**Kick-off: tower air cooler for desktop processors**

People who build their own computers want a quieter, stronger replacement for the cooler supplied with the processor. We will make a fan-blown tower cooler for them, 200,000 a year, at a factory cost of 18 dollars or less.

**Heat.** It must carry 140 W from a 25 x 25 mm hot area at the centre of the processor's lid, and keep the lid within 40 K of the case air, which reaches 40 °C.

**Room.** The case allows 180 mm above the lid, 160 mm of width and 90 mm of depth. Memory modules stand 35 mm above the lid, from 35 mm out along the depth, and must pass underneath. The cooler hangs from an upright board, so it may weigh 750 g at most.

**Mounting.** The socket's brackets carry two M3 threaded posts, 4.5 mm long and 47 mm apart along the depth. The bracket faces lie 5.4 mm above the lid, give or take 0.4 mm between processors. Press the lid with 200 to 350 N, whatever torque the user applies. A size 2 cross screwdriver with a 6 mm shaft must reach the fasteners from above, and they must stay on the cooler when undone.

**Fan.** Users must be able to swap it for a common standard size without tools, using no more than 30 N of finger force. It runs from the main board's four-pin 2.54 mm header (12 V, 1 A, 25 kHz speed control, two speed pulses a turn). We want no more than 1,900 rpm, 30,000 hours of life, and under 1 W on average if it is blocked. Plastics that hold the winding or circuit board must be UL 94 V-0.

**Making.** We make heat sinks and small fans. Assembly is by hand at benches, and we have no brazing furnace.

## Design

**What the brief asks of the structure**

The hard cases are 140 W at 40 K, a 750 g limit, and a clamp force that must survive 0.8 mm of height spread. Heights below are from the contact face.

**Getting 140 W up to the air**

1. *Heat pipes carry the heat.* A solid aluminium post with a 30 K drop over a mean 100 mm needs 140 × 0.1 / (200 × 30) = 2,330 mm². At 150 mm tall that weighs 0.94 kg, and copper is heavier still. Both break the mass limit.

2. *Four 6 mm pipes, rated 40 W each.* Three carry only 120 W; four carry 160 W. At 7.2 mm pitch their flats span 3 × 7.2 + 5.9 = 27.5 mm, so they cover the hot area.

3. *The pipes touch the lid themselves.* They are pressed flat, soldered into grooves in the base, and skimmed with it as one face. The skim takes 0.15 mm of their 0.5 mm wall. The flat runs 5 mm into both bends, past the ends of the base.

4. *Each pipe has a leg at 32 mm and one at 50 mm, laid alternately.* With all legs in line, the 6.9 mm fin collars would stand 0.3 mm apart. Alternating also spreads the heat across the plates.

5. *The base is aluminium 6063-T6.* Copper would add about 70 g, nearly all the remaining mass allowance, and cost more.

**Fins that a pipe can bear**

6. *41 aluminium plates, 0.5 mm thick at 2.7 mm pitch.* They give about 0.45 m² and weigh 0.31 kg without collars; in copper they would weigh 1.0 kg. A closer pitch gives more area but resists a slow fan more.

7. *Bare plates, pressed on one at a time.* Soldering them would mean plating all that area, which the cost aim rules out. The collars are 5.9 mm on 6 mm pipes. A free 150 mm leg buckles at about π² × 115,000 × 33 / (4 × 150²) = 0.4 kN. One plate should take about 0.12 kN a leg, an estimate to be tested; the whole stack at once would take 41 times that and buckle the legs.

**One fan inside the case's limits**

8. *A standard 120 x 25 mm fan, with holes on a 105 mm square.* Its lower edge is at 41 mm, over the memory. A 140 mm fan there would reach 181 mm, and its clips would make the cooler 163 mm wide. A second 25 mm fan would make it 106 mm deep.

9. *Two 1.1 mm spring-wire clips hold it.* Screws would need a tool. The wires hook into the fan's front holes and drop into undercut grooves in the fins' sides. A 1.2 mm radius on the groove's lip leads them in.

**A clamp that ignores torque**

10. *Each screw bottoms on its bracket, and a spring sets the force.* Plain screws would turn torque directly into load on the processor. The spring has 1.4 mm wire, a 6.8 mm mean diameter and 3 active coils: 81,500 × 1.4⁴ / (8 × 6.8³ × 3) = 41.5 N/mm. It is 11.2 mm free and 10.2 mm at rest. Seating takes another 2.1 mm, so it gives 41.5 × 3.1 = 129 N. On the highest processor it is still 7.7 mm long, and its five coils close at 7 mm.

11. *An E-clip under each wing keeps the screw captive.* Bays in the fins let the screwdriver down. The front one clears a 6 mm shaft by 0.5 mm, with the fan off.

**A fan motor that starts and keeps its oil**

12. *Nine blades turn about 1 mm inside the bore.* A four-pole ring magnet in a steel cup runs round ten 0.5 mm sheets of electrical steel. Each pole shoe falls away to one side, so the rotor parks off dead centre.

13. *An oiled bronze sleeve, not two ball bearings, for cost.* Shaft play is 0.03 mm. A ring on the shaft throws creeping oil into a gutter, flutes lead it back, and a rubber plug closes the rear.

14. *The driver is to cut a blocked rotor off after 0.6 s and wait 3.6 s.* Four 7.6 ohm coils in series draw 12 / 30.4 = 0.39 A at most, or about 0.7 W on average.

**Making 200,000 a year**

- Base: one extruded section, sawn and drilled, then nickel plated so that solder wets it.
- Fins: stamped from coil with drawn collars and folded sides.
- Frame, impeller, insulators: moulded in V-0 glass-filled PBT, with draft and even walls. The impeller is moulded round the shaft.
- Cover: moulded ABS. Windows in its roof let the mould form the hooks.
- Screws: cold headed, turned, tapped, hardened and plated.
- Springs: coiled, with ground ends, then preset. Clips: bent on a CNC bender.
- Shaft: headed, knurled, grooved, hardened and ground.
- Sleeve: pressed, sintered and sized. Bearing plug: moulded NBR.
- Rotor cup: drawn steel, zinc plated.
- Core: one progressive die locks the sheets by pegs. Every tenth sheet is pierced instead, so the cores come apart.
- Pads and labels: die cut from adhesive sheet.
- Bought: heat pipes, E-clips, magnet, winding wire, terminal pins, oil ring, split washer, cable plug and cable tie. The driver board is made in house.

**Order of assembly**

1. Solder the pipes into the base at 160 °C with tin-bismuth paste, which needs no brazing furnace.
2. Hold the legs in a jig, press on the fins, then skim the contact face.
3. Fit springs and screws from the side, then the E-clips. Snap on the cover.
4. Fit the terminal pins, put the core between its insulators, wind the coils, and solder on the board with its cable.
5. Press the sleeve into the frame from behind and stake it. Press on the stator over a drop of epoxy.
6. Stake the rotor cup into the impeller, glue in the magnet, add the oil ring and front label, and balance the rotor.
7. Insert the rotor; fit split washer, plug, rear label and pads.
8. Lay the fan on the fins, hook on both clips and band the cable.

**Verdict on each target**

- 140 W: to be tested. The pipes are rated for 160 W together, but if the heat didn't spread sideways, the middle two would each take 140 × 7.2 / 25 = 40 W, their full rating. The spread has to be worked out; if it is small, the pipes need a higher rating.
- Lid within 40 K: to be tested; estimated at 27 K.
- Room: met. 161 of 180 mm high, 143 of 160 mm wide over the clip loops, 79 of 90 mm deep.
- Memory: met. The fan's lower edge is at 41 mm, 6 mm above the modules.
- Mass: met, 670 of 750 g.
- Clamp 200 to 350 N: not yet shown. It is 257 N at nominal height, 2 × 41.5 × 3.5 = 290 N on the highest processor and 2 × 41.5 × 2.7 = 224 N on the lowest. Springs 10% weak or strong still give 0.9 × 224 = 202 N at the least and 1.1 × 290 = 319 N at the most. But 0.03 mm less compression uses up those 2 N, so the length tolerances of spring, screw and base must be added up, and the springs' tolerance tightened to suit; more preload would overload their wire. Wire of 1.3 mm with 2.5 coils would give 2 × 37 × 2.7 = 200 N on the lowest, and 180 N if 10% weak.
- Screwdriver access and captive screws: met, with the fan off for access and a blade over 141 mm long.
- Standard fan size: met.
- Clip force: to be tested. Estimated at 13 N, and 16 N at the worst tolerance, but up to 23 N if the loop is pulled far outward. Wire of 1.2 mm would take 32 N there, 2 N too much; 1.1 mm brings that to 32 × (1.1 / 1.2)⁴ = 23 N. Its weaker hold on the fan is to be tested too.
- Header: current met, 0.2 A running and 0.39 A blocked, of 1 A. Speed control and pulses are to be tested.
- 1,900 rpm: to be tested; estimated at 1,700.
- 30,000 hours: to be tested.
- Blocked fan: to be tested; the controller's software is still to be written.
- V-0: met by the frame's and insulators' grade, if its UL listing holds at the insulators' 0.8 mm walls; that is to be confirmed.
- Cost: not costed, and must be against the 18 dollars before release. Bare pressed fins, the aluminium base and the sleeve bearing serve it.
- 200,000 a year by hand: not shown. That is 41 × 200,000 = 8.2 million plates to press on, so bench time has to be worked out.

**Weak spots still open**

- On the highest processor the springs work at their wire's limit, so they need presetting. A stiffer spring of 1.3 mm wire would also reach the clamp force but overload the wire.
- The motor's air gap opens from 0.45 to about 1 mm across each shoe. That gives the parking angle but costs torque, and the starting margin needs checking on samples.
- A clip loop pulled far outward may take a slight set. If samples then hold the fan loosely, the clip's shape must change.
- Under the E-clip groove the screw's wall is only 0.5 mm. Its strength has to be worked out for the torque a size 2 screwdriver can give; if it falls short, the shank, groove and E-clip must be a size larger, and the spring and the wing's hole wide enough to clear the shank.

design.py (build123d, millimetres) builds the pieces and their assembly, and ends with product, the parts list, where each made piece names the folder of its shop programs. Its other words: bodies: what moves as one, the first standing still; joins: how the copies of a body hold; joints: a tree, each at 0 in the pose drawn; flexible: thin and springy; stops: copies that meet at the end of a range; springs: their two ends; cables: drawn only; order: each copy with the way it comes from, and how far; show: about six seconds of the product at work; set: formed after fitting; part_of: the larger machine; in_place: wound, tied or threaded where it sits; yearly: how many are made in a year; spec: the ratings, loads, sizes and flows of such a product; tolerances: datums, sizes and fits that matter, by piece. Part 1 of 2:

FILE: design.py
from copy import deepcopy
from functools import cache
from math import cos, radians, sin, tan

from build123d import *


DRAFT, FINE_DRAFT = 1, 0.6
CRUSH_D = 1  # round crush ribs
FOOTED = (Align.CENTER, Align.CENTER, Align.MIN)
HUNG = (Align.CENTER, Align.CENTER, Align.MAX)

# Heat sink: z rises from the contact face, the fan side is -y.
BASE_L, BASE_W, BASE_H, WING_T = 37, 58, 13.5, 2.5
NECK_W, FOOT_W, FOOT_H = 31, 34, 5.5
RIBS, RIB_PITCH, RIB_GAP, RIB_H = 5, 4.5, 2.5, 4.5
PIPES, PIPE_D, PIPE_PITCH, PIPE_Z, PIPE_BEND = 4, 6, 7.2, 2.3, 15
NARROW_X, WIDE_X, KNEE_X, KNEE_ANGLE = 32, 50, 24.5, 45
SOLDER_GAP = 0.1  # round the pipes in the base's grooves
PIPE_WALL, SKIM = 0.5, 0.15  # the pipes' flats and the base are skimmed as one face after soldering
FLAT_W, FLAT_OUT = 5.9, 5  # the pressed flat runs out in both bends, where the round pipe is clear of the skim
FINS, FIN_T, FIN_PITCH, FIN_Z = 41, 0.5, 2.7, 45.5
FIN_W, FIN_FRONT, FIN_BACK = 120, -23, BASE_W / 2
FIN_TOP = FIN_Z + (FINS - 1) * FIN_PITCH + FIN_T
FIN_TIGHT = 0.1  # each plate's collars are pressed over the pipes
FIN_HOLE = PIPE_D - FIN_TIGHT
FRONT_BAY, BACK_BAY = (8, 30, 3), (6, 16, 10)  # screwdriver bays: half floor, half mouth, depth
FLANGE_Y = (-6, 24)  # folded sides of the fins
GROOVE_X, GROOVE_Y, GROOVE_W, GROOVE_ANGLE = 57, -14, 2.5, 20  # undercut seat of a clip
GROOVE_LEAD = 1.2  # its round lip leads the wire in
COVER_H, COVER_LIFT, COVER_WALL, COVER_CHAMFER = 7, 1.5, 1.5, 1.5
SOCKET_D, SOCKET_BORE, SOCKET_RIBS, SOCKET_TIGHT = 8.8, 6.5, 3, 0.1  # the cover's feet; ribs in the inner four grip the pipe tips
HOOK_X, HOOK_HOLE, HOOK_W, HOOK_T, HOOK_PLAY, BARB, BARB_L = 18, 8, 3, 0.9, 0.2, 0.4, 1.8  # the cover's hooks catch under the top fin
TIP_Z, TIP_H = FIN_TOP + 4.5, 1.2

# Sprung screws, tapped M3 for posts 4.5 long on the socket's brackets
SCREW_Y, SCREW_HOLE = 23.5, 5.2
SCREW_SEAT, SCREW_TRAVEL = 2.1, 2.5  # the screw's end seats on the bracket at 129 N, or 145 N on the highest processor
HEAD_D, HEAD_H, HEAD_R, SHANK_D, SHANK_L = 8.5, 2.7, 1.5, 5, 14.7
CROSS_L, CROSS_W, CROSS_DEPTH = 4.6, 1.1, 2
POST_D, POST_PITCH, POST_DEPTH, POST_DRILL, POST_DRILLED, POST_MOUTH = 3, 0.5, 6, 2.5, 7.5, 3.6
SPRING_D, SPRING_WIRE, SPRING_L, SPRING_FREE, SPRING_COILS = 8.2, 1.4, 10.2, 11.2, 3
SPRING_SEAT_D, SPRING_SUNK = 8.6, 1.5  # the spring's seat in the wing
ECLIP_GROOVE, ECLIP_GROOVE_W, ECLIP_D, ECLIP_T = 4, 0.75, 9, 0.7  # DIN 6799 size 4
ECLIP_Z = SPRING_SUNK - SPRING_L - WING_T - ECLIP_T

# Fan: z rises from the back of its frame. Standard 120 x 25 fan, holes on a 105 square.
FAN, FAN_T, FAN_CORNER, HOLE_PITCH, HOLE_D, HOLE_MOUTH = 120, 25, 7, 105, 4.4, 6.5
BORE_R, THROAT_Z, MOUTH_R, MOUTH_W = 58.4, 16, 67, 117.8
OUTLET_R, OUTLET_H = 63.5, 8
WALL, FLANGE_T = 2, 3.5
NOTCH_W, NOTCH_H = 32, 5
PAD_T, PAD_SUNK, PAD_W, PAD_R, PAD_TIP, PAD_HOLE, PAD_PLAY = 1, 0.5, 118, 69, 1.8, 7, 0.15
STRUT = ((17, 42), (41, -2), (65, -32))  # radius and angle of three points on the cable's strut
STRUT_W, STRUT_H, CABLE_STRUT_W = 4, 3.5, 7
SEAT_R, SEAT_H = 21, 4.5
CHANNEL_W, CHANNEL_H, WINDOW, EXIT = 4.2, 1.2, (5, 6.4), (8, 5)
SLIT = (1.6, 9)  # lets the soldered cable into the window from the seat's rim
CHANNEL_STEPS, TAB_STEPS, TAB_L, TAB_T, TAB_GAP, TAB_WINDOW = 18, (6, 12), 2.5, 0.8, 1.4, 6  # two tabs kink the cable into windows and grip it
TUBE_D, TUBE_H, SHOULDER_D, TUBE_RIBS, RIB_LEAD, CORE_TIGHT = 11, 19.2, 15, 6, 1.5, 0.05  # crush ribs centre the stator
KEY_D, KEY_ANGLE = 1.4, 15  # off the pole's axis, so that a lamination fits one way up only
ROOT_D, ROOT_ROUND = 11.5, 0.5  # the tube's foot is thicker than the sleeve's seat, which is packed through it
POCKET_D, POCKET_H, POCKET_LEAD = 10, 2, 0.3
PLUG_BEAD, PLUG_NOSE, PLUG_SEAL_T, PLUG_DISH = 10.4, 9, 1.8, (6, 0.6)
HUB_R, HUB_WALL, HUB_Z, HUB_TOP, HUB_ROUND = 21, 1.6, 6, 23.5, 3
BLADES, TIP_R, TIP_ROUND = 9, 57.3, 1.5
BLADE = (  # radius, trailing angle and height, leading angle and height, thickness along the axis
    (18, -42, 7.5, -17, 19, 2.8),
    (33, -34, 7.5, -7, 20.5, 2.2),
    (46, -28, 7.5, 2, 21.5, 1.7),
    (62, -20.5, 7.5, 11, 22, 1.4))
CAMBER = 1.4
LABEL_D, LABEL_T = 33, 0.1
DIMPLE_D, DIMPLE_H = 5, 0.5  # the pin gate breaks off in it, below the label
CLIP_D, CLIP_BEND, CLIP_HOOK, CLIP_REACH, CLIP_SPAN, CLIP_LOOP = 1.1, 2.4, 6, 15, 40, 16

# Motor and bearing
BOSS_D, BOSS_Z, GRIP_W, GRIP_Z, ROOT_STEP = 5.8, 17.5, 1.1, 9, 0.15
SHAFT_D, SHAFT_Z, SHAFT_L, SHAFT_CHAMFER = 2.97, 3.5, 18, 0.4
SHAFT_GROOVE_D, SHAFT_GROOVE_Z, SHAFT_GROOVE_W = 2.3, 1.5, 0.6
KNURL_D, KNURL_L = 3.1, 3.5
SLEEVE_D, SLEEVE_BORE, SLEEVE_Z, SLEEVE_L, SLEEVE_TIGHT = 8, 3, 6, 11, 0.03
SLEEVE_LAND, SLEEVE_CHAMFER, FLUTES, FLUTE_D = 0.2, (0.25, 0.2), 3, 0.8
LIP_D, LIP_H, STAKE_D = 6.8, 0.7, 8.4
GUTTER_H, GUTTER_MOUTH, STOPS, STOP_W = 1.2, 6.6, 4, 1.2
WASHER_D, WASHER_T, RING_D, RING_BORE = 5, 0.5, 6, 2.9
CUP_D, CUP_T, CUP_H, CUP_R, CUP_HOLE, CUP_TIGHT = 36, 0.5, 15, 1.5, 10, 0.05
STUDS, STUD_R, STUD_D, STUD_HOLE, STUD_HEAD, STUD_HEAD_H = 3, 11, 2, 2.25, 4, 0.7
MAGNET_T, MAGNET_H, MAGNET_GLUE = 1.6, CUP_H - CUP_T - CUP_R, 0.02
POLES, SHEETS, SHEET_T, CORE_Z = 4, 10, 0.5, 9.5  # below the magnet's middle, so that it draws the rotor home with 0.25 N
CORE_R, YOKE_R, ARM_W, SHOE_R, SHOE_GAP, SHOE_LEAN = 15.5, 8, 4, 13.5, 3, 0.4
CORE_H, CORE_PLAY = SHEETS * SHEET_T, 0.2
LOCK_D, LOCK_H, LOCK_R = 1.5, 0.25, 10.5  # half-sheared pegs lock each sheet into the next
LINER_T, LINER_BORE, GUARD_H, GUARD_ARC = 0.8, 12.5, 2.8, 50
COIL_X, COIL_L, COIL_T = 8.4, 4, 2
COIL_WIRE, COIL_TURNS, COIL_OHMS = 0.14, 220, 7.6  # about 1,700 rpm on 0.19 A
PIN_D, PIN_TIGHT, PIN_L, PIN_R, PIN_Z, PIN_ANGLES = 1, 0.01, 7, 9.2, 2.5, (135, 225)
BOARD_D, BOARD_T, BOARD_Z, BOARD_BORE = 37, 1, 3, 12.6
HALL_R, HALL_ADVANCE = 15.8, 5  # under the magnet's inner edge, ahead of a slot: about 5 mT or more where the rotor parks
LEAD_AT, LEAD_PITCH, LEAD_HOLE = (9.5, 11.5), 1.6, 0.7

# Cable, with the standard four-way 2.54 mm fan plug.
WIRES, WIRE_D, PLUG_PITCH, PLUG_W, PLUG_L, PLUG_T = 4, 0.9, 2.54, 10.7, 12.7, 4.8
BAND_W, BAND_T, BAND_L, BAND_WALL = 13, 5, 11.5, 0.6
EXIT_RUN = ((56.5, -36, 3), (57, -38.5, 7), (57.5, -45, 8), (58, -60, 7), (59, -74, 3))  # between the frame's flanges
BUNDLE = ((3.7, 7, 1.4), (3.7, -7, 1.4), (3, -18, 1.4), (-2.5, -24, 1.4), (-7.5, -18, 1.4), (-3.7, -7, 1.4), (-3.7, 7, 1.4), (-4, 15, 1.4), (0, 20, 1), (3.5, 15, 0),
          (3.5, 7, 0), (3.5, -7, 0), (2.5, -14, 0), (-1.5, -18, -0.5), (-4.5, -13, -1.4), (-3, -7, -1.4), (-2, 7, -1.4), (1.5, 15, -3))  # about the band

# Places in the product, which lies on the back of its fins with the fan's axis at x = y = 0.
FAN_AXIS = 101  # above the contact face
FAN_Z = FIN_BACK - FIN_FRONT + PAD_T - PAD_SUNK
SINK = Location((0, -FAN_AXIS, FIN_BACK), (-90, 0, 0))
PLUG = Location((70, -63, FAN_Z - 1), (0, 0, -32))
BAND = Location((49.5, -96, FAN_Z - 1), (0, 0, -15))


def polar(r, angle):
    return Vector(r * cos(radians(angle)), r * sin(radians(angle)))


def lean(height, angle=DRAFT):
    return height * tan(radians(angle))


def mirrored(half):
    """A whole outline from its right half, as (x, y, corner radius)."""
    return [*half, *((-x, y, r) for x, y, r in reversed(half))]


def outline(corners):
    """A face from (x, y, corner radius)."""
    with BuildSketch() as sketch:
        Polygon(*(c[:2] for c in corners), align=None)
        for radius in {c[2] for c in corners} - {0}:
            spots = [Vector(c[:2]) for c in corners if c[2] == radius]
            fillet([v for v in sketch.vertices() if any((Vector(v) - s).length < 1e-4 for s in spots)], radius)
    return sketch.sketch


def turned(*profile):
    """A solid of revolution about z from (radius, z, corner radius)."""
    with BuildPart() as part:
        with BuildSketch(Plane.XZ):
            add(outline([(*p, 0)[:3] for p in profile]))
        revolve(axis=Axis.Z)
    return part.part


def disc(d, height):
    with BuildPart() as part:
        Cylinder(d / 2, height, align=FOOTED)
    return part.part


def ring(outer, bore, height):
    with BuildPart() as part:
        Cylinder(outer / 2, height, align=FOOTED)
        Hole(bore / 2)
    return part.part


def wire(points, bend, d):
    with BuildPart() as part:
        with BuildLine() as path:
            FilletPolyline(*points, radius=bend)
        with BuildSketch(Plane(points[0], z_dir=Vector(points[1]) - Vector(points[0]))):
            Circle(d / 2)
        sweep(path=path.wire())
    return part.part


PIPE_Y = [(k - (PIPES - 1) / 2) * PIPE_PITCH for k in range(PIPES)]
LEGS = [(x * (-1) ** k, y) for k, y in enumerate(PIPE_Y) for x in (-NARROW_X, WIDE_X)]
HOOKS = [(-HOOK_X, 0), (HOOK_X, 0)]
KEY_AT = polar(TUBE_D / 2 - 0.1, KEY_ANGLE)


def base_section(stock=0):
    """The extrusion: pipe grooves below, ribs and two wings above."""
    r, wing = PIPE_D / 2 + SOLDER_GAP, BASE_H - WING_T
    grooves = [c for y in PIPE_Y if y > 0 for c in ((y - r, -stock, 0), (y - r, PIPE_Z + r, 3), (y + r, PIPE_Z + r, 3), (y + r, -stock, 0))]
    side = [(FOOT_W / 2 - 1, -stock, 0), (FOOT_W / 2, 1.5, 0), (FOOT_W / 2, FOOT_H, 0.6), (NECK_W / 2, FOOT_H, 0.6), (NECK_W / 2, wing, 1),
            (BASE_W / 2, wing, 0.6), (BASE_W / 2, BASE_H, 0.6)]
    gaps = [(RIBS / 2 - k) * RIB_PITCH for k in range((RIBS + 1) // 2)]
    ribs = [c for y in gaps for c in ((y + RIB_GAP / 2, BASE_H, 0.6), (y + RIB_GAP / 2, BASE_H - RIB_H, 1), (y - RIB_GAP / 2, BASE_H - RIB_H, 1), (y - RIB_GAP / 2, BASE_H, 0.6))]
    return mirrored(grooves + side + ribs)


def make_base():
    with BuildPart() as part:
        with BuildSketch(Plane.YZ):
            add(outline(base_section()))
        extrude(amount=BASE_L / 2, both=True)
        with Locations((0, -SCREW_Y, BASE_H), (0, SCREW_Y, BASE_H)):
            CounterBoreHole(SCREW_HOLE / 2, SPRING_SEAT_D / 2, SPRING_SUNK)
    return part.part


def make_heat_pipe():
    """One narrow and one wide leg. Once bent, it is pressed to a D wherever the skim can reach it; the flat is part of the contact face."""
    # A sealed tube with wick and water, drawn solid and as skimmed
    top, knee = TIP_Z - TIP_H, PIPE_Z + lean(WIDE_X - KNEE_X, KNEE_ANGLE)
    start, end = PIPE_BEND - NARROW_X, KNEE_X - lean(PIPE_BEND, KNEE_ANGLE / 2)
    with BuildPart() as part:
        add(wire([(-NARROW_X, 0, top), (-NARROW_X, 0, PIPE_Z), (KNEE_X, 0, PIPE_Z), (WIDE_X, 0, knee), (WIDE_X, 0, top)], PIPE_BEND, PIPE_D))
        with BuildSketch(Plane.XY.offset(-SKIM)) as flat:
            with Locations((start, 0), (end, 0)):
                Ellipse(FLAT_OUT, FLAT_W / 2)
            with Locations(((start + end) / 2, 0)):
                Rectangle(end - start, FLAT_W)
        extrude(amount=SKIM + PIPE_Z)
        extrude(flat.sketch, -PIPE_D, mode=Mode.SUBTRACT)
        with Locations((-NARROW_X, 0, top), (WIDE_X, 0, top)):
            Cone(PIPE_D / 2, 1, TIP_H, align=FOOTED)
        split(bisect_by=Plane.XY)
    return part.part


def fin_outline(grooved=True):
    side, out, back = FIN_W / 2, polar(1, GROOVE_ANGLE), polar(GROOVE_W, GROOVE_ANGLE + 90)
    near = Vector(GROOVE_X, GROOVE_Y) - (out + back.normalized()) * CLIP_D / 2
    far = near + back
    groove = [(side, near.Y + lean(side - near.X, GROOVE_ANGLE), GROOVE_LEAD), (near.X, near.Y, 0.5), (far.X, far.Y, 0.5), (side, far.Y + lean(side - far.X, GROOVE_ANGLE), 0.5)]
    return mirrored([(FRONT_BAY[0], FIN_FRONT + FRONT_BAY[2], 4), (FRONT_BAY[1], FIN_FRONT, 4), (side, FIN_FRONT, 4), *groove * grooved,
                     (side, FIN_BACK, 4), (BACK_BAY[1], FIN_BACK, 4), (BACK_BAY[0], FIN_BACK - BACK_BAY[2], 4)])


def make_fin_stack():
    # Separate plates, pressed on one by one and locked by tongues in their folded sides, drawn as one solid
    height = FIN_TOP - FIN_Z
    with BuildPart() as part:
        with BuildSketch(*(Plane.XY.offset(k * FIN_PITCH) for k in range(FINS))):
            add(outline(fin_outline()))
        extrude(amount=FIN_T)
        with BuildSketch():
            with Locations(*((s * (FIN_W - FIN_T) / 2, sum(FLANGE_Y) / 2) for s in (-1, 1))):
                Rectangle(FIN_T, FLANGE_Y[1] - FLANGE_Y[0])
            with Locations(*LEGS):
                Circle(FIN_HOLE / 2 + FIN_T)
        extrude(amount=height)
        with Locations(*LEGS):
            Hole(FIN_HOLE / 2)
        with Locations(*HOOKS):
            Hole(HOOK_HOLE / 2)
    return part.part


def at_hooks(*profile):
    """A drafted slice of a turned profile on the outer side of both hook holes."""
    with BuildPart() as part:
        with BuildSketch(Plane.XY.offset(-FIN_PITCH)):
            Rectangle(HOOK_HOLE, HOOK_W, align=(Align.MIN, Align.CENTER))
        extrude(amount=COVER_H + FIN_PITCH, taper=-DRAFT)
        add(turned(*profile), mode=Mode.INTERSECT)
    return [deepcopy(part.part).translate((HOOK_X, 0, 0)).rotate(Axis.Z, a) for a in (0, 180)]


HOOK_R, CATCH_Z = HOOK_HOLE / 2 - HOOK_PLAY, -FIN_T - HOOK_PLAY


def hook_windows():
    """Openings in the cover's roof, through which the mould forms the barbs."""
    rise, out = COVER_H - CATCH_Z, HOOK_HOLE / 2 + 2 * BARB
    return at_hooks((HOOK_R, CATCH_Z), (out, CATCH_Z), (out + lean(rise, 3), COVER_H), (HOOK_R - lean(rise), COVER_H))


def make_cover():
    roof, r, plan = COVER_H - COVER_WALL, SOCKET_BORE / 2, outline(fin_outline(grooved=False))
    back, barb, nose = HOOK_R - HOOK_T, HOOK_HOLE / 2 + BARB, CATCH_Z - BARB_L
    with BuildPart() as part:
        with BuildSketch(Plane.XY.offset(COVER_LIFT)):
            add(plan)
        extrude(amount=COVER_H - COVER_LIFT, taper=DRAFT)
        chamfer(part.edges().group_by(Axis.Z)[-1], COVER_CHAMFER)
        with BuildSketch(Plane.XY.offset(COVER_LIFT)):
            add(plan)
            offset(amount=-COVER_WALL)
        extrude(amount=roof - COVER_LIFT, taper=DRAFT, mode=Mode.SUBTRACT)
        fillet(part.faces().filter_by(Plane.XY).sort_by(Axis.Z)[-2].edges(), COVER_WALL / 2)
        with Locations(*LEGS):
            Cone(SOCKET_D / 2, SOCKET_D / 2 + lean(roof), roof, align=FOOTED)
            Cone(r + lean(roof), r, roof, align=FOOTED, mode=Mode.SUBTRACT)
        with Locations(*LEGS[::2]), PolarLocations((PIPE_D - SOCKET_TIGHT + CRUSH_D) / 2, SOCKET_RIBS):
            Cylinder(CRUSH_D / 2, roof, align=FOOTED)
        add(at_hooks((back, nose), (HOOK_R - HOOK_PLAY, nose), (barb, CATCH_Z - BARB), (barb, CATCH_Z), (HOOK_R, CATCH_Z), (HOOK_R, roof), (back - lean(roof - nose, 2), roof)))
        add(hook_windows(), mode=Mode.SUBTRACT)
    return part.part


SCREW_PROFILE = [(0, -SHANK_L, 0), (SHANK_D / 2, -SHANK_L, 0.4), (SHANK_D / 2, 0, 0.2), (HEAD_D / 2, 0, 0.4), (HEAD_D / 2, HEAD_H, HEAD_R), (0, HEAD_H, 0)]


def cross_recess():
    # A tapered size 2 cross recess, drawn with straight walls
    with BuildSketch() as sketch:
        Rectangle(CROSS_L, CROSS_W)
        Rectangle(CROSS_W, CROSS_L)
        Rectangle(2 * CROSS_W, 2 * CROSS_W, rotation=45)
    return sketch.sketch


def make_screw():
    with BuildPart() as part:
        add(turned(*SCREW_PROFILE))
        with BuildSketch(Plane.XY.offset(HEAD_H)):
            add(cross_recess())
        extrude(amount=-CROSS_DEPTH, mode=Mode.SUBTRACT)
        with Locations((0, 0, ECLIP_Z)):
            add(ring(HEAD_D, ECLIP_GROOVE, ECLIP_GROOVE_W), mode=Mode.SUBTRACT)
        with Locations((0, 0, -SHANK_L)):
            add(turned((0, 0), (POST_MOUTH / 2, 0), (POST_D / 2, (POST_MOUTH - POST_D) / 2), (POST_D / 2, POST_DEPTH), (POST_DRILL / 2, POST_DEPTH),
                       (POST_DRILL / 2, POST_DRILLED), (0, POST_DRILLED + lean(POST_DRILL / 2, 31))), mode=Mode.SUBTRACT)
    return part.part


def make_spring():
    # A coil with closed and ground ends, drawn as a tube
    return ring(SPRING_D, SPRING_D - 2 * SPRING_WIRE, SPRING_L)


def make_e_clip():
    # Its three inner lugs are drawn as a plain bore
    with BuildPart() as part:
        add(ring(ECLIP_D, ECLIP_GROOVE, ECLIP_T))
        with BuildSketch():
            Polygon((0, -1.6), (ECLIP_D / 2, -2), (ECLIP_D / 2, 2), (0, 1.6), align=None)
        extrude(amount=ECLIP_T, mode=Mode.SUBTRACT)
    return part.part


def clip_path():
    """From one front hole of the fan back into the fins' groove, out to the finger loop, and on to the other hole."""
    x, y, z = (HOLE_PITCH + HOLE_D - CLIP_D) / 2 - 0.1, HOLE_PITCH / 2 - 0.5, FAN_T + PAD_T - PAD_SUNK + CLIP_D / 2
    seat = Vector(GROOVE_X, 0, FIN_BACK - GROOVE_Y - FAN_Z)
    out = seat + Vector(CLIP_REACH, 0, 0).rotate(Axis.Y, GROOVE_ANGLE)
    half = [(x, y, z - CLIP_HOOK), (x, y, z), (FAN / 2 + CLIP_D, y, z), (out.X, CLIP_SPAN / 2, out.Z), (seat.X, CLIP_SPAN / 2, seat.Z),
            (seat.X, CLIP_LOOP / 2, seat.Z), (out.X, CLIP_LOOP / 2, out.Z)]
    return half + [(a, -b, c) for a, b, c in reversed(half)]


def make_clip():
    return wire(clip_path(), CLIP_BEND, CLIP_D)


def pad_outline(play=0):
    with BuildSketch() as sketch:
        RectangleRounded(PAD_W + 2 * play, PAD_W + 2 * play, FAN_CORNER - (FAN - PAD_W) / 2 + play)
        Circle(PAD_R - play, mode=Mode.SUBTRACT)
        Rectangle(FAN, FAN, align=Align.MIN, mode=Mode.INTERSECT)
        fillet(sketch.vertices().sort_by_distance((0, 0))[:2], PAD_TIP + play)
    return sketch.sketch


def make_pad():
    with BuildPart() as part:
        extrude(pad_outline(), PAD_T, dir=(0, 0, 1))
        with Locations((HOLE_PITCH / 2, HOLE_PITCH / 2)):
            Hole(PAD_HOLE / 2)
    return part.part


def strut_arc():
    return Edge.make_three_point_arc(*(polar(*p) for p in STRUT))


def struts(wider=0):
    with BuildSketch() as sketch:
        for k in range(4):
            SlotArc(strut_arc().rotate(Axis.Z, 90 * k), wider + (STRUT_W if k else CABLE_STRUT_W))
    return sketch.sketch

def at_tabs(length, gap=0):
    """Patches of the cable's channel at both tabs; the gap beside them changes sides."""
    arc = strut_arc()
    with BuildSketch() as sketch:
        for step, side in zip(TAB_STEPS, (1, -1)):
            with Locations(Plane(arc @ (step / CHANNEL_STEPS), x_dir=arc % (step / CHANNEL_STEPS), z_dir=(0, 0, 1)).location * Pos(0, side * gap)):
                Rectangle(length, CHANNEL_W + (0 if gap else 1))
        SlotArc(arc, CHANNEL_W, mode=Mode.INTERSECT)
    return sketch.sketch

def tab_windows():
    with BuildPart() as part:
        with BuildSketch(Plane.XY.offset(TAB_T)):
            add(at_tabs(TAB_WINDOW))
        extrude(amount=STRUT_H)
    return part.part


@cache
def frame_shell():
    """The frame's outside: a barrel, flared at both ends, between two square flanges."""
    barrel, far = BORE_R + WALL, 90
    rise = lean(far - barrel, 1.5 * DRAFT)
    with BuildPart() as part:
        with BuildSketch():
            RectangleRounded(FAN, FAN, FAN_CORNER)
        extrude(amount=FAN_T)
        chamfer(part.edges().filter_by(Plane.XY), 0.3)
        add(turned((far, FLANGE_T + 0.7 - rise), (OUTLET_R, FLANGE_T + 0.7, 1), (barrel, OUTLET_H + 1, 4), (barrel, THROAT_Z - 1, 4),
                   (barrel + FAN_T - FLANGE_T - THROAT_Z + 1, FAN_T - FLANGE_T, 1), (far, FAN_T - FLANGE_T + rise)), mode=Mode.SUBTRACT)
    return part.part


def bearing_well():
    """Open to the back: the plug's pocket, a lead-in, the sleeve's seat, and past its four stops an oil gutter under the tube's lip."""
    pocket, r, mouth, top = POCKET_D / 2, SLEEVE_D / 2, GUTTER_MOUTH / 2, SLEEVE_Z + SLEEVE_L
    with BuildPart() as part:
        add(turned((0, 0), (pocket + POCKET_LEAD, 0), (pocket, 2 * POCKET_LEAD), (pocket - lean(POCKET_H, FINE_DRAFT), POCKET_H, ROOT_ROUND), (STAKE_D / 2, POCKET_H), (r, SLEEVE_Z), (r, top),
                   (r - lean(GUTTER_H, 3), top + GUTTER_H), (mouth, top + GUTTER_H), (mouth - lean(TUBE_H - top), TUBE_H), (0, TUBE_H)))
        with Locations((0, 0, top - SLEEVE_CHAMFER[1])), PolarLocations(r - SLEEVE_LAND - 0.1, STOPS):
            Box(r, STOP_W, 2 * GUTTER_H, align=(Align.MIN, Align.CENTER, Align.MIN), mode=Mode.SUBTRACT)
        with Locations((0, 0, SLEEVE_Z)):
            add(sleeve_body(SLEEVE_D))
    return part.part


@cache
def frame_back():
    """All that is sunk into the frame from behind."""
    with BuildPart() as part:
        with BuildSketch():
            Rectangle(MOUTH_W, MOUTH_W)
        extrude(amount=FAN_T, taper=DRAFT)
        add(turned((BORE_R - 0.6, 0), (OUTLET_R, 0), (BORE_R - 0.3, OUTLET_H), (BORE_R - 0.4, OUTLET_H)), mode=Mode.INTERSECT)
        extrude(struts(0.4), OUTLET_H + 1, dir=(0, 0, 1), taper=-DRAFT, mode=Mode.SUBTRACT)
        with BuildSketch():
            SlotArc(strut_arc(), CHANNEL_W)
        extrude(amount=CHANNEL_H)
        extrude(at_tabs(TAB_L, TAB_GAP), TAB_T, dir=(0, 0, 1), mode=Mode.SUBTRACT)
        add(tab_windows(), mode=Mode.SUBTRACT)
        with BuildSketch():
            with Locations(Vector(LEAD_AT) + (0.5, 0)):
                RectangleRounded(*WINDOW, 1.5)
        extrude(amount=WALL)
        with BuildSketch():
            with Locations(LEAD_AT):
                Rectangle(*SLIT, align=(Align.MAX, Align.MIN))
        extrude(amount=SEAT_H, taper=3 * DRAFT)
        with BuildSketch():
            with Locations(strut_arc() @ 1 + (3, -0.5)):
                RectangleRounded(*EXIT, 1.5)
            with GridLocations(HOLE_PITCH, HOLE_PITCH, 2, 2):
                Circle(HOLE_D / 2)
        extrude(amount=FLANGE_T + 1, taper=FINE_DRAFT)
        with BuildSketch():
            with PolarLocations(0, 4):
                add(pad_outline(PAD_PLAY))
        extrude(amount=PAD_SUNK)
        with BuildSketch():
            with PolarLocations(FAN / 2 - 1, 4):
                Rectangle(6.5, NOTCH_W)
        extrude(amount=NOTCH_H, taper=DRAFT)
        add(bearing_well())
    return part.part


@cache
def moulded_frame():
    crush, core_top = CRUSH_D / 2, CORE_Z + CORE_H
    with BuildPart() as inlet:
        with BuildSketch(Plane.XY.offset(FAN_T)):
            Circle(MOUTH_R)
            Rectangle(MOUTH_W, MOUTH_W, mode=Mode.INTERSECT)
            fillet(vertices(), 25)
        extrude(amount=-FAN_T, taper=FINE_DRAFT)
        add(turned((0, 0), (BORE_R - lean(THROAT_Z, FINE_DRAFT), 0), (BORE_R, THROAT_Z, 5), (MOUTH_R + 0.5, FAN_T), (0, FAN_T)), mode=Mode.INTERSECT)
    with BuildPart() as part:
        add(frame_shell())
        add(inlet.part, mode=Mode.SUBTRACT)
        extrude(struts(), STRUT_H, dir=(0, 0, 1), taper=8)
        Cone(SEAT_R, SEAT_R - lean(SEAT_H), SEAT_H, align=FOOTED)
        add(turned((0, BOARD_Z), (SHOULDER_D / 2, BOARD_Z), (SHOULDER_D / 2, WALL, 0.6), (SEAT_R - HUB_WALL, WALL, 0.6), (SEAT_R - HUB_WALL, SEAT_H), (0, SEAT_H)), mode=Mode.SUBTRACT)
        add(turned((0, 0), (SHOULDER_D / 2, 0), (SHOULDER_D / 2, BOARD_Z), (ROOT_D / 2, BOARD_Z, ROOT_ROUND),
                   (TUBE_D / 2 + lean(CORE_Z - SLEEVE_Z, FINE_DRAFT), SLEEVE_Z), (TUBE_D / 2 - lean(TUBE_H - CORE_Z, FINE_DRAFT), TUBE_H), (0, TUBE_H)))
        with Locations(KEY_AT):
            Cone(KEY_D / 2 + lean(CORE_Z, FINE_DRAFT), KEY_D / 2 - lean(CORE_H, FINE_DRAFT), core_top, align=FOOTED)
        with PolarLocations((TUBE_D + CORE_PLAY + CORE_TIGHT - CRUSH_D) / 2, TUBE_RIBS, start_angle=KEY_ANGLE + 180 / TUBE_RIBS):
            add(turned((0, 0), (crush + lean(CORE_Z), 0), (crush, CORE_Z), (crush, core_top), (crush / 3, core_top + RIB_LEAD), (0, core_top + RIB_LEAD)))
        with BuildSketch(Plane.XY.offset(FAN_T)):
            with PolarLocations(0, 4):
                add(pad_outline(PAD_PLAY))
        extrude(amount=-PAD_SUNK, mode=Mode.SUBTRACT)
        with Locations((0, 0, FAN_T - PAD_SUNK)), GridLocations(HOLE_PITCH, HOLE_PITCH, 2, 2):
            CounterSinkHole(HOLE_D / 2, HOLE_MOUTH / 2, FAN_T / 2, 90)
        add(frame_back(), mode=Mode.SUBTRACT)
        add(tab_windows(), mode=Mode.SUBTRACT)
    return part.part


def make_frame():
    """The sleeve's lead-in is staked hot into a lip behind it."""
    low = SLEEVE_Z + SLEEVE_CHAMFER[1] - LIP_H
    with BuildPart() as part:
        add(moulded_frame())
        with Locations((0, 0, low)):
            add(ring(STAKE_D, LIP_D, LIP_H))
        Cylinder(STAKE_D / 2, low, align=FOOTED, mode=Mode.SUBTRACT)
        with Locations((0, 0, SLEEVE_Z)):
            add(sleeve_body(SLEEVE_D), mode=Mode.SUBTRACT)
    return part.part


def blade_plan():
    with BuildSketch() as sketch:
        with BuildLine():
            trailing = Spline(*(polar(row[0], row[1]) for row in BLADE))
            leading = Spline(*(polar(row[0], row[3]) for row in BLADE))
            Line(trailing @ 0, leading @ 0)
            Line(trailing @ 1, leading @ 1)
        make_face()
        Circle(TIP_R, mode=Mode.INTERSECT)
        Circle(HUB_R - HUB_WALL / 2, mode=Mode.SUBTRACT)
        fillet(sketch.vertices().sort_by_distance((0, 0))[-2:], TIP_ROUND)
    return sketch.sketch


def blade_sheet():
    """The cambered, twisted sheet that a blade is trimmed from; it runs on past both edges."""
    with BuildPart() as part:
        for r, trail, low, lead, high, t in BLADE:
            start, chord = polar(r, trail), polar(r, lead) - polar(r, trail)
            with BuildSketch(Plane(start, x_dir=chord, z_dir=chord.cross(Vector(0, 0, 1)))):
                with BuildLine():
                    for side in (-1, 1):
                        ThreePointArc(*((u * chord.length, low + u * (high - low) + 4 * u * (1 - u) * CAMBER + side * t * share)
                                        for u, share in ((-0.15, 0.3), (0.5, 0.5), (1.15, 0.3))))
                    ends = vertices().sort_by(Axis.X)
                    Line(*ends[:2])
                    Line(*ends[2:])
                make_face()
        loft()
    return part.part


@cache
def hub_outside():
    return turned((0, HUB_Z), (HUB_R, HUB_Z), (HUB_R - lean(HUB_TOP - HUB_Z, FINE_DRAFT), HUB_TOP, HUB_ROUND),
                  (DIMPLE_D / 2 + DIMPLE_H, HUB_TOP), (DIMPLE_D / 2, HUB_TOP - DIMPLE_H), (0, HUB_TOP - DIMPLE_H))


@cache
def hub_inside():
    """The room for the rotor cup, with the shaft's boss, the ribs that centre the cup and the studs as moulded."""
    stud = CUP_T + STUD_HEAD_H * (STUD_HEAD / STUD_D) ** 2
    roof, r, crest = HUB_TOP - HUB_WALL, HUB_R - HUB_WALL, (CUP_D - CUP_TIGHT) / 2
    with BuildPart() as rib:
        with BuildSketch(Plane.XY.offset(roof)):
            with Locations((crest, 0)):
                Rectangle(HUB_R - crest, GRIP_W, align=(Align.MIN, Align.CENTER))
        extrude(amount=GRIP_Z - roof, taper=FINE_DRAFT)
    with BuildPart() as part:
        add(turned((0, HUB_Z), (r, HUB_Z), (r - lean(roof - HUB_Z, FINE_DRAFT), roof, HUB_ROUND - HUB_WALL),
                   (BOSS_D / 2 + lean(roof - BOSS_Z), roof, 0.8), (BOSS_D / 2, BOSS_Z), (0, BOSS_Z)))
        with PolarLocations(0, BLADES):
            add(rib.part, mode=Mode.SUBTRACT)
        with Locations((0, 0, roof)), PolarLocations(STUD_R, STUDS):
            Cone(STUD_D / 2 - lean(stud, FINE_DRAFT), STUD_D / 2, stud, align=HUNG, mode=Mode.SUBTRACT)
    return part.part


@cache
def blade_column():
    """A blade's plan from the hub's rim upward, and the rooms in it below and above the blade.
    Under the blade the hub's draft is reversed, so that the core can leave."""
    column = Pos(0, 0, HUB_Z) * extrude(blade_plan(), FAN_T, dir=(0, 0, 1))
    below, above = (column - blade_sheet()).solids().sort_by(Axis.Z)
    root = Cone(HUB_R + ROOT_STEP, HUB_R + ROOT_STEP + lean(FAN_T, FINE_DRAFT), FAN_T, align=FOOTED, mode=Mode.PRIVATE)
    return column, below - Pos(0, 0, HUB_Z) * root, above


def all_round(solid):
    """A separate copy at each blade."""
    return [deepcopy(solid).rotate(Axis.Z, 360 / BLADES * k) for k in range(BLADES)]


@cache
def moulded_impeller():
    column, below, above = blade_column()
    with BuildPart() as part:
        add(hub_outside())
        add(all_round(column - [below, above]))
        add(hub_inside(), mode=Mode.SUBTRACT)
        with Locations((0, 0, SHAFT_Z)):
            add(make_shaft(), mode=Mode.SUBTRACT)
    return part.part


def make_impeller():
    """The studs are staked hot into heads inside the rotor cup."""
    # Each finished rotor is balanced to G6.3 with putty between the hub's ribs; the putty is not drawn
    moulded = moulded_impeller()
    with BuildPart() as part:
        add(moulded)
        with Locations((0, 0, HUB_TOP - HUB_WALL - CUP_T)), PolarLocations(STUD_R, STUDS):
            Cylinder(STUD_HEAD / 2, CUP_H, align=HUNG, mode=Mode.SUBTRACT)
            Cylinder(STUD_HEAD / 2, STUD_HEAD_H, align=HUNG)
    return part.part


def make_shaft():
    with BuildPart() as part:
        Cylinder(SHAFT_D / 2, SHAFT_L, align=FOOTED)
        chamfer(part.edges().filter_by(GeomType.CIRCLE).sort_by(Axis.Z)[0], SHAFT_CHAMFER)
        with Locations((0, 0, SHAFT_L)):
            Cylinder(KNURL_D / 2, KNURL_L, align=HUNG)
        with Locations((0, 0, SHAFT_GROOVE_Z)):
            add(ring(SLEEVE_D, SHAFT_GROOVE_D, SHAFT_GROOVE_W), mode=Mode.SUBTRACT)
    return part.part


def sleeve_body(d):
    land, (wide, high) = SLEEVE_D / 2 - SLEEVE_LAND, SLEEVE_CHAMFER
    end = [(SLEEVE_BORE / 2, 0), (land - wide, 0), (land, high), (d / 2, high)]
    return turned(*end, *((r, SLEEVE_L - z) for r, z in reversed(end)))


def sleeve_outline():
    """Its flutes lead the oil back from the tube's gutter."""
    with BuildSketch() as sketch:
        Circle((SLEEVE_D + SLEEVE_TIGHT) / 2)
        with PolarLocations(SLEEVE_D / 2, FLUTES, start_angle=15):
            Circle(FLUTE_D / 2, mode=Mode.SUBTRACT)
    return sketch.sketch


def make_sleeve():
    with BuildPart() as part:
        extrude(sleeve_outline(), SLEEVE_L, dir=(0, 0, 1))
        add(sleeve_body(SLEEVE_D + 1), mode=Mode.INTERSECT)
    return part.part


def make_split_washer():
    with BuildPart() as part:
        add(ring(WASHER_D, SHAFT_GROOVE_D + 0.1, WASHER_T))
        Box(WASHER_D, 0.3, WASHER_T, align=(Align.MIN, Align.CENTER, Align.MIN), mode=Mode.SUBTRACT)
    return part.part


def make_oil_ring():
    """Tight on the shaft against the boss: it takes the magnet's pull and throws creeping oil into the tube's gutter."""
    return ring(RING_D, RING_BORE, WASHER_T)


def make_bearing_plug():
    """A tapered nose that seats on the pocket's floor, a sealing bead, and a dish for oil under the shaft's tip."""
    # Drawn at its free size; the pocket presses the bead in
    body, (dish, deep) = POCKET_D / 2 - 0.1, PLUG_DISH
    return turned((0, 0), (body, 0), (body, 0.3), (PLUG_BEAD / 2, 0.6), (PLUG_BEAD / 2, 1), (PLUG_NOSE / 2, PLUG_SEAL_T),
                  (dish / 2 + deep, PLUG_SEAL_T), (dish / 2, PLUG_SEAL_T - deep), (0, PLUG_SEAL_T - deep))


def cup_body(inset=0, height=CUP_H):
    """The cup's outside, or what lies so far inside it; the bottom is at z = 0, the mouth below."""
    return turned((0, -height), (CUP_D / 2 - inset + lean(height, FINE_DRAFT), -height), (CUP_D / 2 - inset, -inset, CUP_R + CUP_T - inset), (0, -inset))


def make_rotor_cup():
    with BuildPart() as part:
        add(cup_body())
        add(cup_body(CUP_T), mode=Mode.SUBTRACT)
        Hole(CUP_HOLE / 2)
        with PolarLocations(STUD_R, STUDS):
            Hole(STUD_HOLE / 2)
    return part.part


def make_magnet():
    """It takes the cup's taper, seats in its corner and ends flush with its rim."""
    r = CUP_D / 2 - CUP_T - MAGNET_GLUE
    rim, seat = r + lean(CUP_H, FINE_DRAFT), r + lean(CUP_R, FINE_DRAFT)
    return turned((rim - MAGNET_T, -CUP_H), (rim, -CUP_H), (seat, MAGNET_H - CUP_H), (seat - MAGNET_T, MAGNET_H - CUP_H))


def lamination_outline():
    """Four poles; each shoe falls away to one side, so that the rotor parks off dead centre."""
    with BuildSketch() as shoe:
        with Locations((0, SHOE_LEAN)):
            Circle(CORE_R - SHOE_LEAN * 0.6)
        Circle(SHOE_R, mode=Mode.SUBTRACT)
        with Locations((SHOE_GAP / 2 / sin(radians(45)), 0)):
            Rectangle(CORE_R + 2, CORE_R + 2, rotation=-45, align=Align.MIN, mode=Mode.INTERSECT)
        Rectangle(SHOE_R + 0.5, ARM_W, align=(Align.MIN, Align.CENTER))
    with BuildSketch() as sketch:
        Circle(YOKE_R)
        with PolarLocations(0, POLES):
            add(shoe.sketch)
        fillet([v for v in sketch.vertices() if len([e for e in sketch.edges() if e.distance_to(v) < 1e-6]) == 2], 0.4)
        Circle((TUBE_D + CORE_PLAY) / 2, mode=Mode.SUBTRACT)
        with Locations(KEY_AT):
            Circle((KEY_D + CORE_PLAY) / 2, mode=Mode.SUBTRACT)
    return sketch.sketch


def make_lamination():
    with BuildPart() as part:
        extrude(lamination_outline(), SHEET_T, dir=(0, 0, 1))
        with PolarLocations(LOCK_R, POLES):
            Cylinder(LOCK_D / 2, SHEET_T + LOCK_H, align=FOOTED)
            Cylinder(LOCK_D / 2, LOCK_H, align=FOOTED, mode=Mode.SUBTRACT)
    return part.part


def make_end_lamination():
    """The last sheet of a core is pierced: it takes the pegs of the sheet before, and has none for the next core."""
    with BuildPart() as part:
        extrude(lamination_outline(), SHEET_T, dir=(0, 0, 1))
        with PolarLocations(LOCK_R, POLES):
            Hole(LOCK_D / 2)
    return part.part


LINER_W = ARM_W + CORE_PLAY + 2 * LINER_T


def make_insulator():
    """Covers one face and half the flanks of the pole arms; its collar stands on the board."""
    collar, bore = CORE_Z - BOARD_Z - BOARD_T, LINER_BORE / 2
    with BuildPart() as part:
        with BuildSketch():
            Circle(YOKE_R + 0.2)
            with PolarLocations(0, POLES):
                Rectangle(SHOE_R + 0.4, LINER_W, align=(Align.MIN, Align.CENTER))
        extrude(amount=LINER_T)
        with BuildSketch():
            with PolarLocations(0, POLES):
                SlotArc(CenterArc((0, 0), SHOE_R + 0.5, -GUARD_ARC / 2, GUARD_ARC, mode=Mode.PRIVATE), 1)
            with PolarLocations(PIN_R, POLES, start_angle=45):
                Circle(PIN_D / 2 + 0.9)
        extrude(amount=GUARD_H)
        with BuildSketch():
            with PolarLocations(COIL_X + COIL_L / 2, POLES):
                with GridLocations(0, LINER_W - LINER_T, 1, 2):
                    Rectangle(COIL_L + 0.4, LINER_T)
        extrude(amount=0.1 - CORE_H / 2)
        Cone(bore + 1 + lean(collar), bore + 1, collar, align=FOOTED)
        Cone(bore, bore + lean(collar), collar, align=FOOTED, mode=Mode.SUBTRACT)
        with PolarLocations(PIN_R, POLES, start_angle=45):
            Hole((PIN_D - PIN_TIGHT) / 2)
    return part.part


def make_coil():
    with BuildPart() as part:
        with BuildSketch(Plane.YZ.offset(COIL_X)):
            RectangleRounded(LINER_W + 2 * COIL_T, CORE_H + 2 * (LINER_T + COIL_T), COIL_T)
            Rectangle(LINER_W, CORE_H + 2 * LINER_T, mode=Mode.SUBTRACT)
        extrude(amount=COIL_L)
    return part.part


def make_pin():
    # Its knurl, 1.2 over the crests, bites into the insulator and is drawn plain
    return disc(PIN_D, PIN_L)


LEADS = [(LEAD_AT[0], LEAD_AT[1] + (k - (WIRES - 1) / 2) * LEAD_PITCH) for k in range(WIRES)]
PIN_HOLE = PIN_D + 0.2


def make_board():
    with BuildPart() as part:
        add(ring(BOARD_D, BOARD_BORE, BOARD_T))
        with Locations(*LEADS):
            Hole(LEAD_HOLE / 2)
        with Locations(*(polar(PIN_R, a) for a in PIN_ANGLES)):
            Hole(PIN_HOLE / 2)
    return part.part


def make_label():
    return disc(LABEL_D, LABEL_T)


def make_plug():
    """The wires enter at y = 0; latch windows above, key ribs below. From -x: ground, 12 V, speed signal, PWM."""
    # The four crimped contacts are not drawn
    with BuildPart() as part:
        Box(PLUG_W, PLUG_L, PLUG_T, align=(Align.CENTER, Align.MIN, Align.CENTER))
        with Locations((-2 * PLUG_PITCH + 0.3, PLUG_L, -PLUG_T / 2), (PLUG_PITCH, PLUG_L, -PLUG_T / 2)):
            Box(0.8, PLUG_L / 2, 1, align=(Align.CENTER, Align.MAX, Align.MAX))
        for y, z, size in ((PLUG_L - 3, PLUG_T / 2, (1.1, 2.2, 2)), (PLUG_L, 0, (1, 10, 1)), (0, 0, (1.9, 2, 2.6))):
            with Locations((0, y, z)), GridLocations(PLUG_PITCH, 0, WIRES, 1):
                Box(*size, mode=Mode.SUBTRACT)
    return part.part


def make_band():
    # A strip wrapped onto itself, drawn as a closed loop
    with BuildPart() as part:
        with BuildSketch(Plane.XZ):
            RectangleRounded(BAND_W, BAND_T, 2)
            offset(amount=-BAND_WALL, mode=Mode.SUBTRACT)
        extrude(amount=BAND_L / 2, both=True)
    return part.part


def fan(z):
    return Pos(0, 0, FAN_Z + z)


def cable(d, finish, points):
    ways = [(b - a).normalized() for a, b in zip([points[0], *points[:-1]], [*points[1:], points[-1]])]
    return {"d": d, "finish": finish, "through": [["frame", list(p), list(w)] for p, w in zip(points, ways)]}


def ribbon():
    """Four wires from the board, along the strut, out at the corner, four times through the band and into the plug."""
    # One flat cable, split only at its ends, drawn as separate wires
    on = lambda place, *points: [(place * Pos(p)).position for p in points]
    arc = strut_arc()
    spine = [*on(fan(0), (*LEAD_AT, BOARD_Z + BOARD_T / 2), (LEAD_AT[0] + 0.3, LEAD_AT[1], WALL)),
             *on(fan(0), *(arc @ (k / CHANNEL_STEPS) + (0, 0, TAB_T + WIRE_D / 2 if k in TAB_STEPS else CHANNEL_H / 2) for k in range(CHANNEL_STEPS + 1))),
             *on(fan(0), *EXIT_RUN), *on(BAND, *BUNDLE), *on(PLUG, (0, -12, -1), (0, -2, 0), (0, 3, 0))]
    pitches = [LEAD_PITCH] * 2 + [WIRE_D] * (len(spine) - 4) + [PLUG_PITCH] * 2
    across = [Vector(0, 0, 1).cross(b - a).normalized() for a, b in zip([spine[0], *spine[:-1]], [*spine[1:], spine[-1]])]
    return [cable(WIRE_D, "black plastic", [p + n * pitch * (k - (WIRES - 1) / 2) for p, n, pitch in zip(spine, across, pitches)]) for k in range(WIRES)]

def winding_leads():
    """Pin, four coils in series, pin; neighbouring coils are wound opposite ways."""
    low, mid = FAN_Z + CORE_Z - LINER_T - COIL_T, COIL_X + COIL_L / 2
    pins = [polar(PIN_R + PIN_D / 2, a) + (0, 0, low - 1) for a in PIN_ANGLES]
    end = lambda k, side: Vector(mid, 2 * side, low).rotate(Axis.Z, 90 * k)
    links = [[end(k, 1), polar(mid + 1, 90 * k + 45) + (0, 0, low - 0.3), end(k + 1, -1)] for k in (0, 2, 3)]
    return [cable(0.2, "copper", p) for p in ([pins[0], end(1, 1)], *links, [end(2, 0.5), pins[1]])]

SCREW_AT = [SINK * Pos(0, y, BASE_H - SPRING_SUNK + SPRING_L) for y in (-SCREW_Y, SCREW_Y)]

if __name__ == "__main__":
    pipe, screw, spring, e_clip, clip, pad = make_heat_pipe(), make_screw(), make_spring(), make_e_clip(), make_clip(), make_pad()
    lamination, insulator, coil, pin, label = make_lamination(), make_insulator(), make_coil(), make_pin(), make_label()
    assembly = Compound(children=[
        SINK * make_base(),  # Base-1
        *[SINK * Pos(0, y) * Rot(0, 0, 180 * k) * pipe for k, y in enumerate(PIPE_Y)],  # Heat pipe
        SINK * Pos(0, 0, FIN_Z) * make_fin_stack(),  # Fin stack-1
        SINK * Pos(0, 0, FIN_TOP) * make_cover(),  # Top cover-1
        *[at * screw for at in SCREW_AT],  # Mounting screw
        *[at * Pos(0, 0, -SPRING_L) * spring for at in SCREW_AT],  # Spring
        *[at * Pos(0, 0, ECLIP_Z) * e_clip for at in SCREW_AT],  # E-clip
        fan(0) * make_frame(),  # Fan frame-1
        *[fan(FAN_T - PAD_SUNK) * Rot(0, 0, 90 * k) * pad for k in range(4)],  # Corner pad
        *[fan(PAD_SUNK) * Rot(180, 0, 90 * k) * pad for k in range(4)],  # Corner pad
        fan(SLEEVE_Z) * make_sleeve(),  # Sleeve bearing-1
        fan(BOARD_Z) * make_board(),  # Driver board-1
        *[fan(CORE_Z + k * SHEET_T) * lamination for k in range(SHEETS - 1)],  # Lamination
        fan(CORE_Z + CORE_H - SHEET_T) * make_end_lamination(),  # End lamination-1
        fan(CORE_Z) * Rot(180, 0, 0) * insulator,  # Insulator-1
        fan(CORE_Z + CORE_H) * insulator,  # Insulator-2
        *[fan(CORE_Z + CORE_H / 2) * Rot(0, 0, 90 * k) * coil for k in range(POLES)],  # Coil
        *[fan(PIN_Z) * Pos(polar(PIN_R, a)) * pin for a in PIN_ANGLES],  # Terminal pin
        fan(0) * make_impeller(),  # Impeller-1
        fan(SHAFT_Z) * make_shaft(),  # Shaft-1
        fan(HUB_TOP - HUB_WALL) * make_rotor_cup(),  # Rotor cup-1
        fan(HUB_TOP - HUB_WALL) * make_magnet(),  # Ring magnet-1
        fan(SLEEVE_Z + SLEEVE_L) * make_oil_ring(),  # Oil ring-1
        fan(SHAFT_Z + SHAFT_GROOVE_Z + 0.05) * make_split_washer(),  # Split washer-1
        fan(POCKET_H - PLUG_SEAL_T) * make_bearing_plug(),  # Bearing plug-1
        fan(HUB_TOP) * label,  # Label-1
        fan(-LABEL_T) * label,  # Label-2
        *[fan(0) * Rot(0, 0, a) * clip for a in (0, 180)],  # Fan clip
        PLUG * make_plug(),  # Fan plug-1
        BAND * make_band(),  # Cable band-1
    ])


def copies(name, count):
    return [f"{name}-{k + 1}" for k in range(count)]


def put(names, way, travel):
    return {"put": names, "from": way, "travel": travel}


SCREWS, CORE = ("front screw", "rear screw"), [*copies("Lamination", SHEETS - 1), "End lamination-1"]
UP, DOWN, TOP, BOTTOM = [0, 0, 1], [0, 0, -1], [0, 1, 0], [0, -1, 0]
product = {
    "name": "Tower CPU cooler", "yearly": 200000, "part_of": "desktop computer",
    "pieces": {
        "Base": {"folder": "base", "material": "aluminium 6063-T6", "finish": "#45474b nickel"},
        "Heat pipe": {"bought": f"heat pipe 6 x 370, wall {PIPE_WALL}, sintered wick, 40 W, dark nickel plated, bent, then pressed to a flat that runs {FLAT_OUT} into both bends, {SKIM} proud",
                      "material": "copper", "finish": "#1d1e20 nickel", "grams": 40},
        "Fin stack": {"folder": "fin_stack", "material": "aluminium 1050-H14", "finish": "#77756f aluminium"},
        "Top cover": {"folder": "top_cover", "material": "ABS", "finish": "black plastic"},
        "Mounting screw": {"folder": "mounting_screw", "material": "bolt steel 23MnB4", "finish": "nickel"},
        "Spring": {"folder": "spring", "material": "spring steel", "finish": "nickel"},
        "E-clip": {"bought": "DIN6799 4"},
        "Fan clip": {"folder": "fan_clip", "material": "spring steel", "finish": "blackened steel", "flexible": True},
        "Fan frame": {"folder": "fan_frame", "material": "PBT-GF30 V0", "finish": "#2c2e32 plastic", "set": True},
        "Corner pad": {"folder": "corner_pad", "material": "rubber EPDM", "finish": "#34363a rubber"},
        "Impeller": {"folder": "impeller", "material": "PBT-GF30 V0", "finish": "#2c2e32 plastic", "set": True},
        "Label": {"folder": "label", "material": "PET", "finish": "#3c3d40 plastic"},
        "Shaft": {"folder": "shaft", "material": "stainless steel 420", "finish": "stainless steel"},
        "Sleeve bearing": {"folder": "sleeve_bearing", "material": "sintered bronze", "finish": "bronze"},
        "Oil ring": {"bought": "oil slinger washer 2.9 x 6 x 0.5", "material": "PA6", "finish": "white plastic", "grams": 0.01},
        "Split washer": {"bought": "slit retaining washer 2.4 x 5 x 0.5", "material": "PA6", "finish": "white plastic", "grams": 0.01, "flexible": True},
        "Bearing plug": {"folder": "bearing_plug", "material": "rubber NBR", "finish": "black rubber"},
        "Rotor cup": {"folder": "rotor_cup", "material": "steel DC01", "finish": "zinc steel"},
        "Ring magnet": {"bought": "rubber-bonded ferrite ring magnet 35.2 x 32 x 13, four poles", "material": "ferrite", "finish": "dark grey plastic", "grams": 8},
        "Lamination": {"folder": "lamination", "material": "electrical steel M400-50A", "finish": "steel"},  # the strip comes with its insulating coat
        "End lamination": {"folder": "end_lamination", "material": "electrical steel M400-50A", "finish": "steel"},  # from the same strip
        "Insulator": {"folder": "insulator", "material": "PBT-GF30 V0", "finish": "black plastic"},
        "Coil": {"bought": f"enamelled copper wire {COIL_WIRE}, class F, coil of {COIL_TURNS} turns, {COIL_OHMS} ohm", "material": "copper", "finish": "copper", "grams": 0.9},
        "Terminal pin": {"bought": "knurled tinned brass terminal pin 1 x 7", "material": "brass C260", "finish": "tin", "grams": 0.05},
        "Driver board": {"folder": "driver_board", "material": "FR4", "finish": "green plastic"},
        "Fan plug": {"bought": "4-pin fan plug 2.54 mm with crimp contacts, 12 V 1 A", "material": "PA6", "finish": "black plastic", "grams": 0.8},
        "Cable band": {"bought": "hook-and-loop cable tie 12 mm", "material": "fabric", "finish": "#3c3c3c plastic", "grams": 0.3},
    },
    "bodies": {
        "frame": ["Base-1"],
        "rotor": ["Impeller-1", "Shaft-1", "Rotor cup-1", "Ring magnet-1", "Oil ring-1", "Split washer-1", "Label-1"],
        "front screw": ["Mounting screw-1", "E-clip-1"], "rear screw": ["Mounting screw-2", "E-clip-2"],
    },
    "joins": [
        # The pipes are soldered into the base at 160 C with tin-bismuth paste; a press then pushes each fin down the legs, held in a jig, to its height
        *[[p, other, how] for p in copies("Heat pipe", PIPES) for other, how in (("Base-1", "solder"), ("Fin stack-1", "press"), ("Top cover-1", "press"))],
        ["Top cover-1", "Fin stack-1", "snap"],
        # The clips have no barbs: they are hooked into the fan's holes and the fins' undercut grooves, and pull
        *[[c, other, how] for c in copies("Fan clip", 2) for other, how in (("Fin stack-1", "snap"), ("Fan frame-1", "snap"))],
        *[[c, "Fan frame-1", "glue"] for c in (*copies("Corner pad", 8), "Label-2")],
        # The core leaves the die as one stack, locked by its pegs and parted from the next by its end sheet; it is pressed on the tube's ribs over a drop of epoxy
        *[[a, b, "crimp"] for a, b in zip(CORE, CORE[1:])], *[[c, "Fan frame-1", how] for c in CORE for how in ("press", "glue")],
        *[[c, "Insulator-1", "tie"] for c in copies("Coil", POLES)], *[[c, "Insulator-2", "tie"] for c in copies("Coil", POLES)],
        *[[p, other, how] for p in copies("Terminal pin", 2) for other, how in (("Insulator-1", "press"), ("Driver board-1", "solder"))],
        ["Sleeve bearing-1", "Fan frame-1", "press"], ["Fan frame-1", "Sleeve bearing-1", "stake"], ["Bearing plug-1", "Fan frame-1", "press"],
        ["Impeller-1", "Shaft-1", "overmould"], ["Rotor cup-1", "Impeller-1", "press"], ["Impeller-1", "Rotor cup-1", "stake"],
        ["Ring magnet-1", "Rotor cup-1", "glue"], ["Label-1", "Impeller-1", "glue"], ["Oil ring-1", "Shaft-1", "press"], ["Split washer-1", "Shaft-1", "snap"],
    ],
    "joints": [
        {"name": "fan", "type": "hinge", "on": "frame", "moves": "rotor", "at": [0, 0, FAN_Z + SLEEVE_Z + SLEEVE_L / 2], "axis": UP},
        # A screwdriver winds each screw down the M3 post of a bracket, which is the computer's, until its end seats on that bracket
        *[{"name": name, "type": "screw", "on": "frame", "moves": name, "at": list(at.position), "axis": BOTTOM, "pitch": POST_PITCH,
           "range": [0, 360 * SCREW_TRAVEL / POST_PITCH]} for name, at in zip(SCREWS, SCREW_AT)],
    ],
    "stops": [{"joint": name, "at": 0, "between": [f"E-clip-{k + 1}", "Base-1"]} for k, name in enumerate(SCREWS)],
    "springs": [{"copy": f"Spring-{k + 1}", "from": ["frame", list((at * Pos(0, 0, -SPRING_L)).position)], "to": [name, list(at.position)]}
                for k, (name, at) in enumerate(zip(SCREWS, SCREW_AT))],
    "cables": [*ribbon(), *winding_leads()],
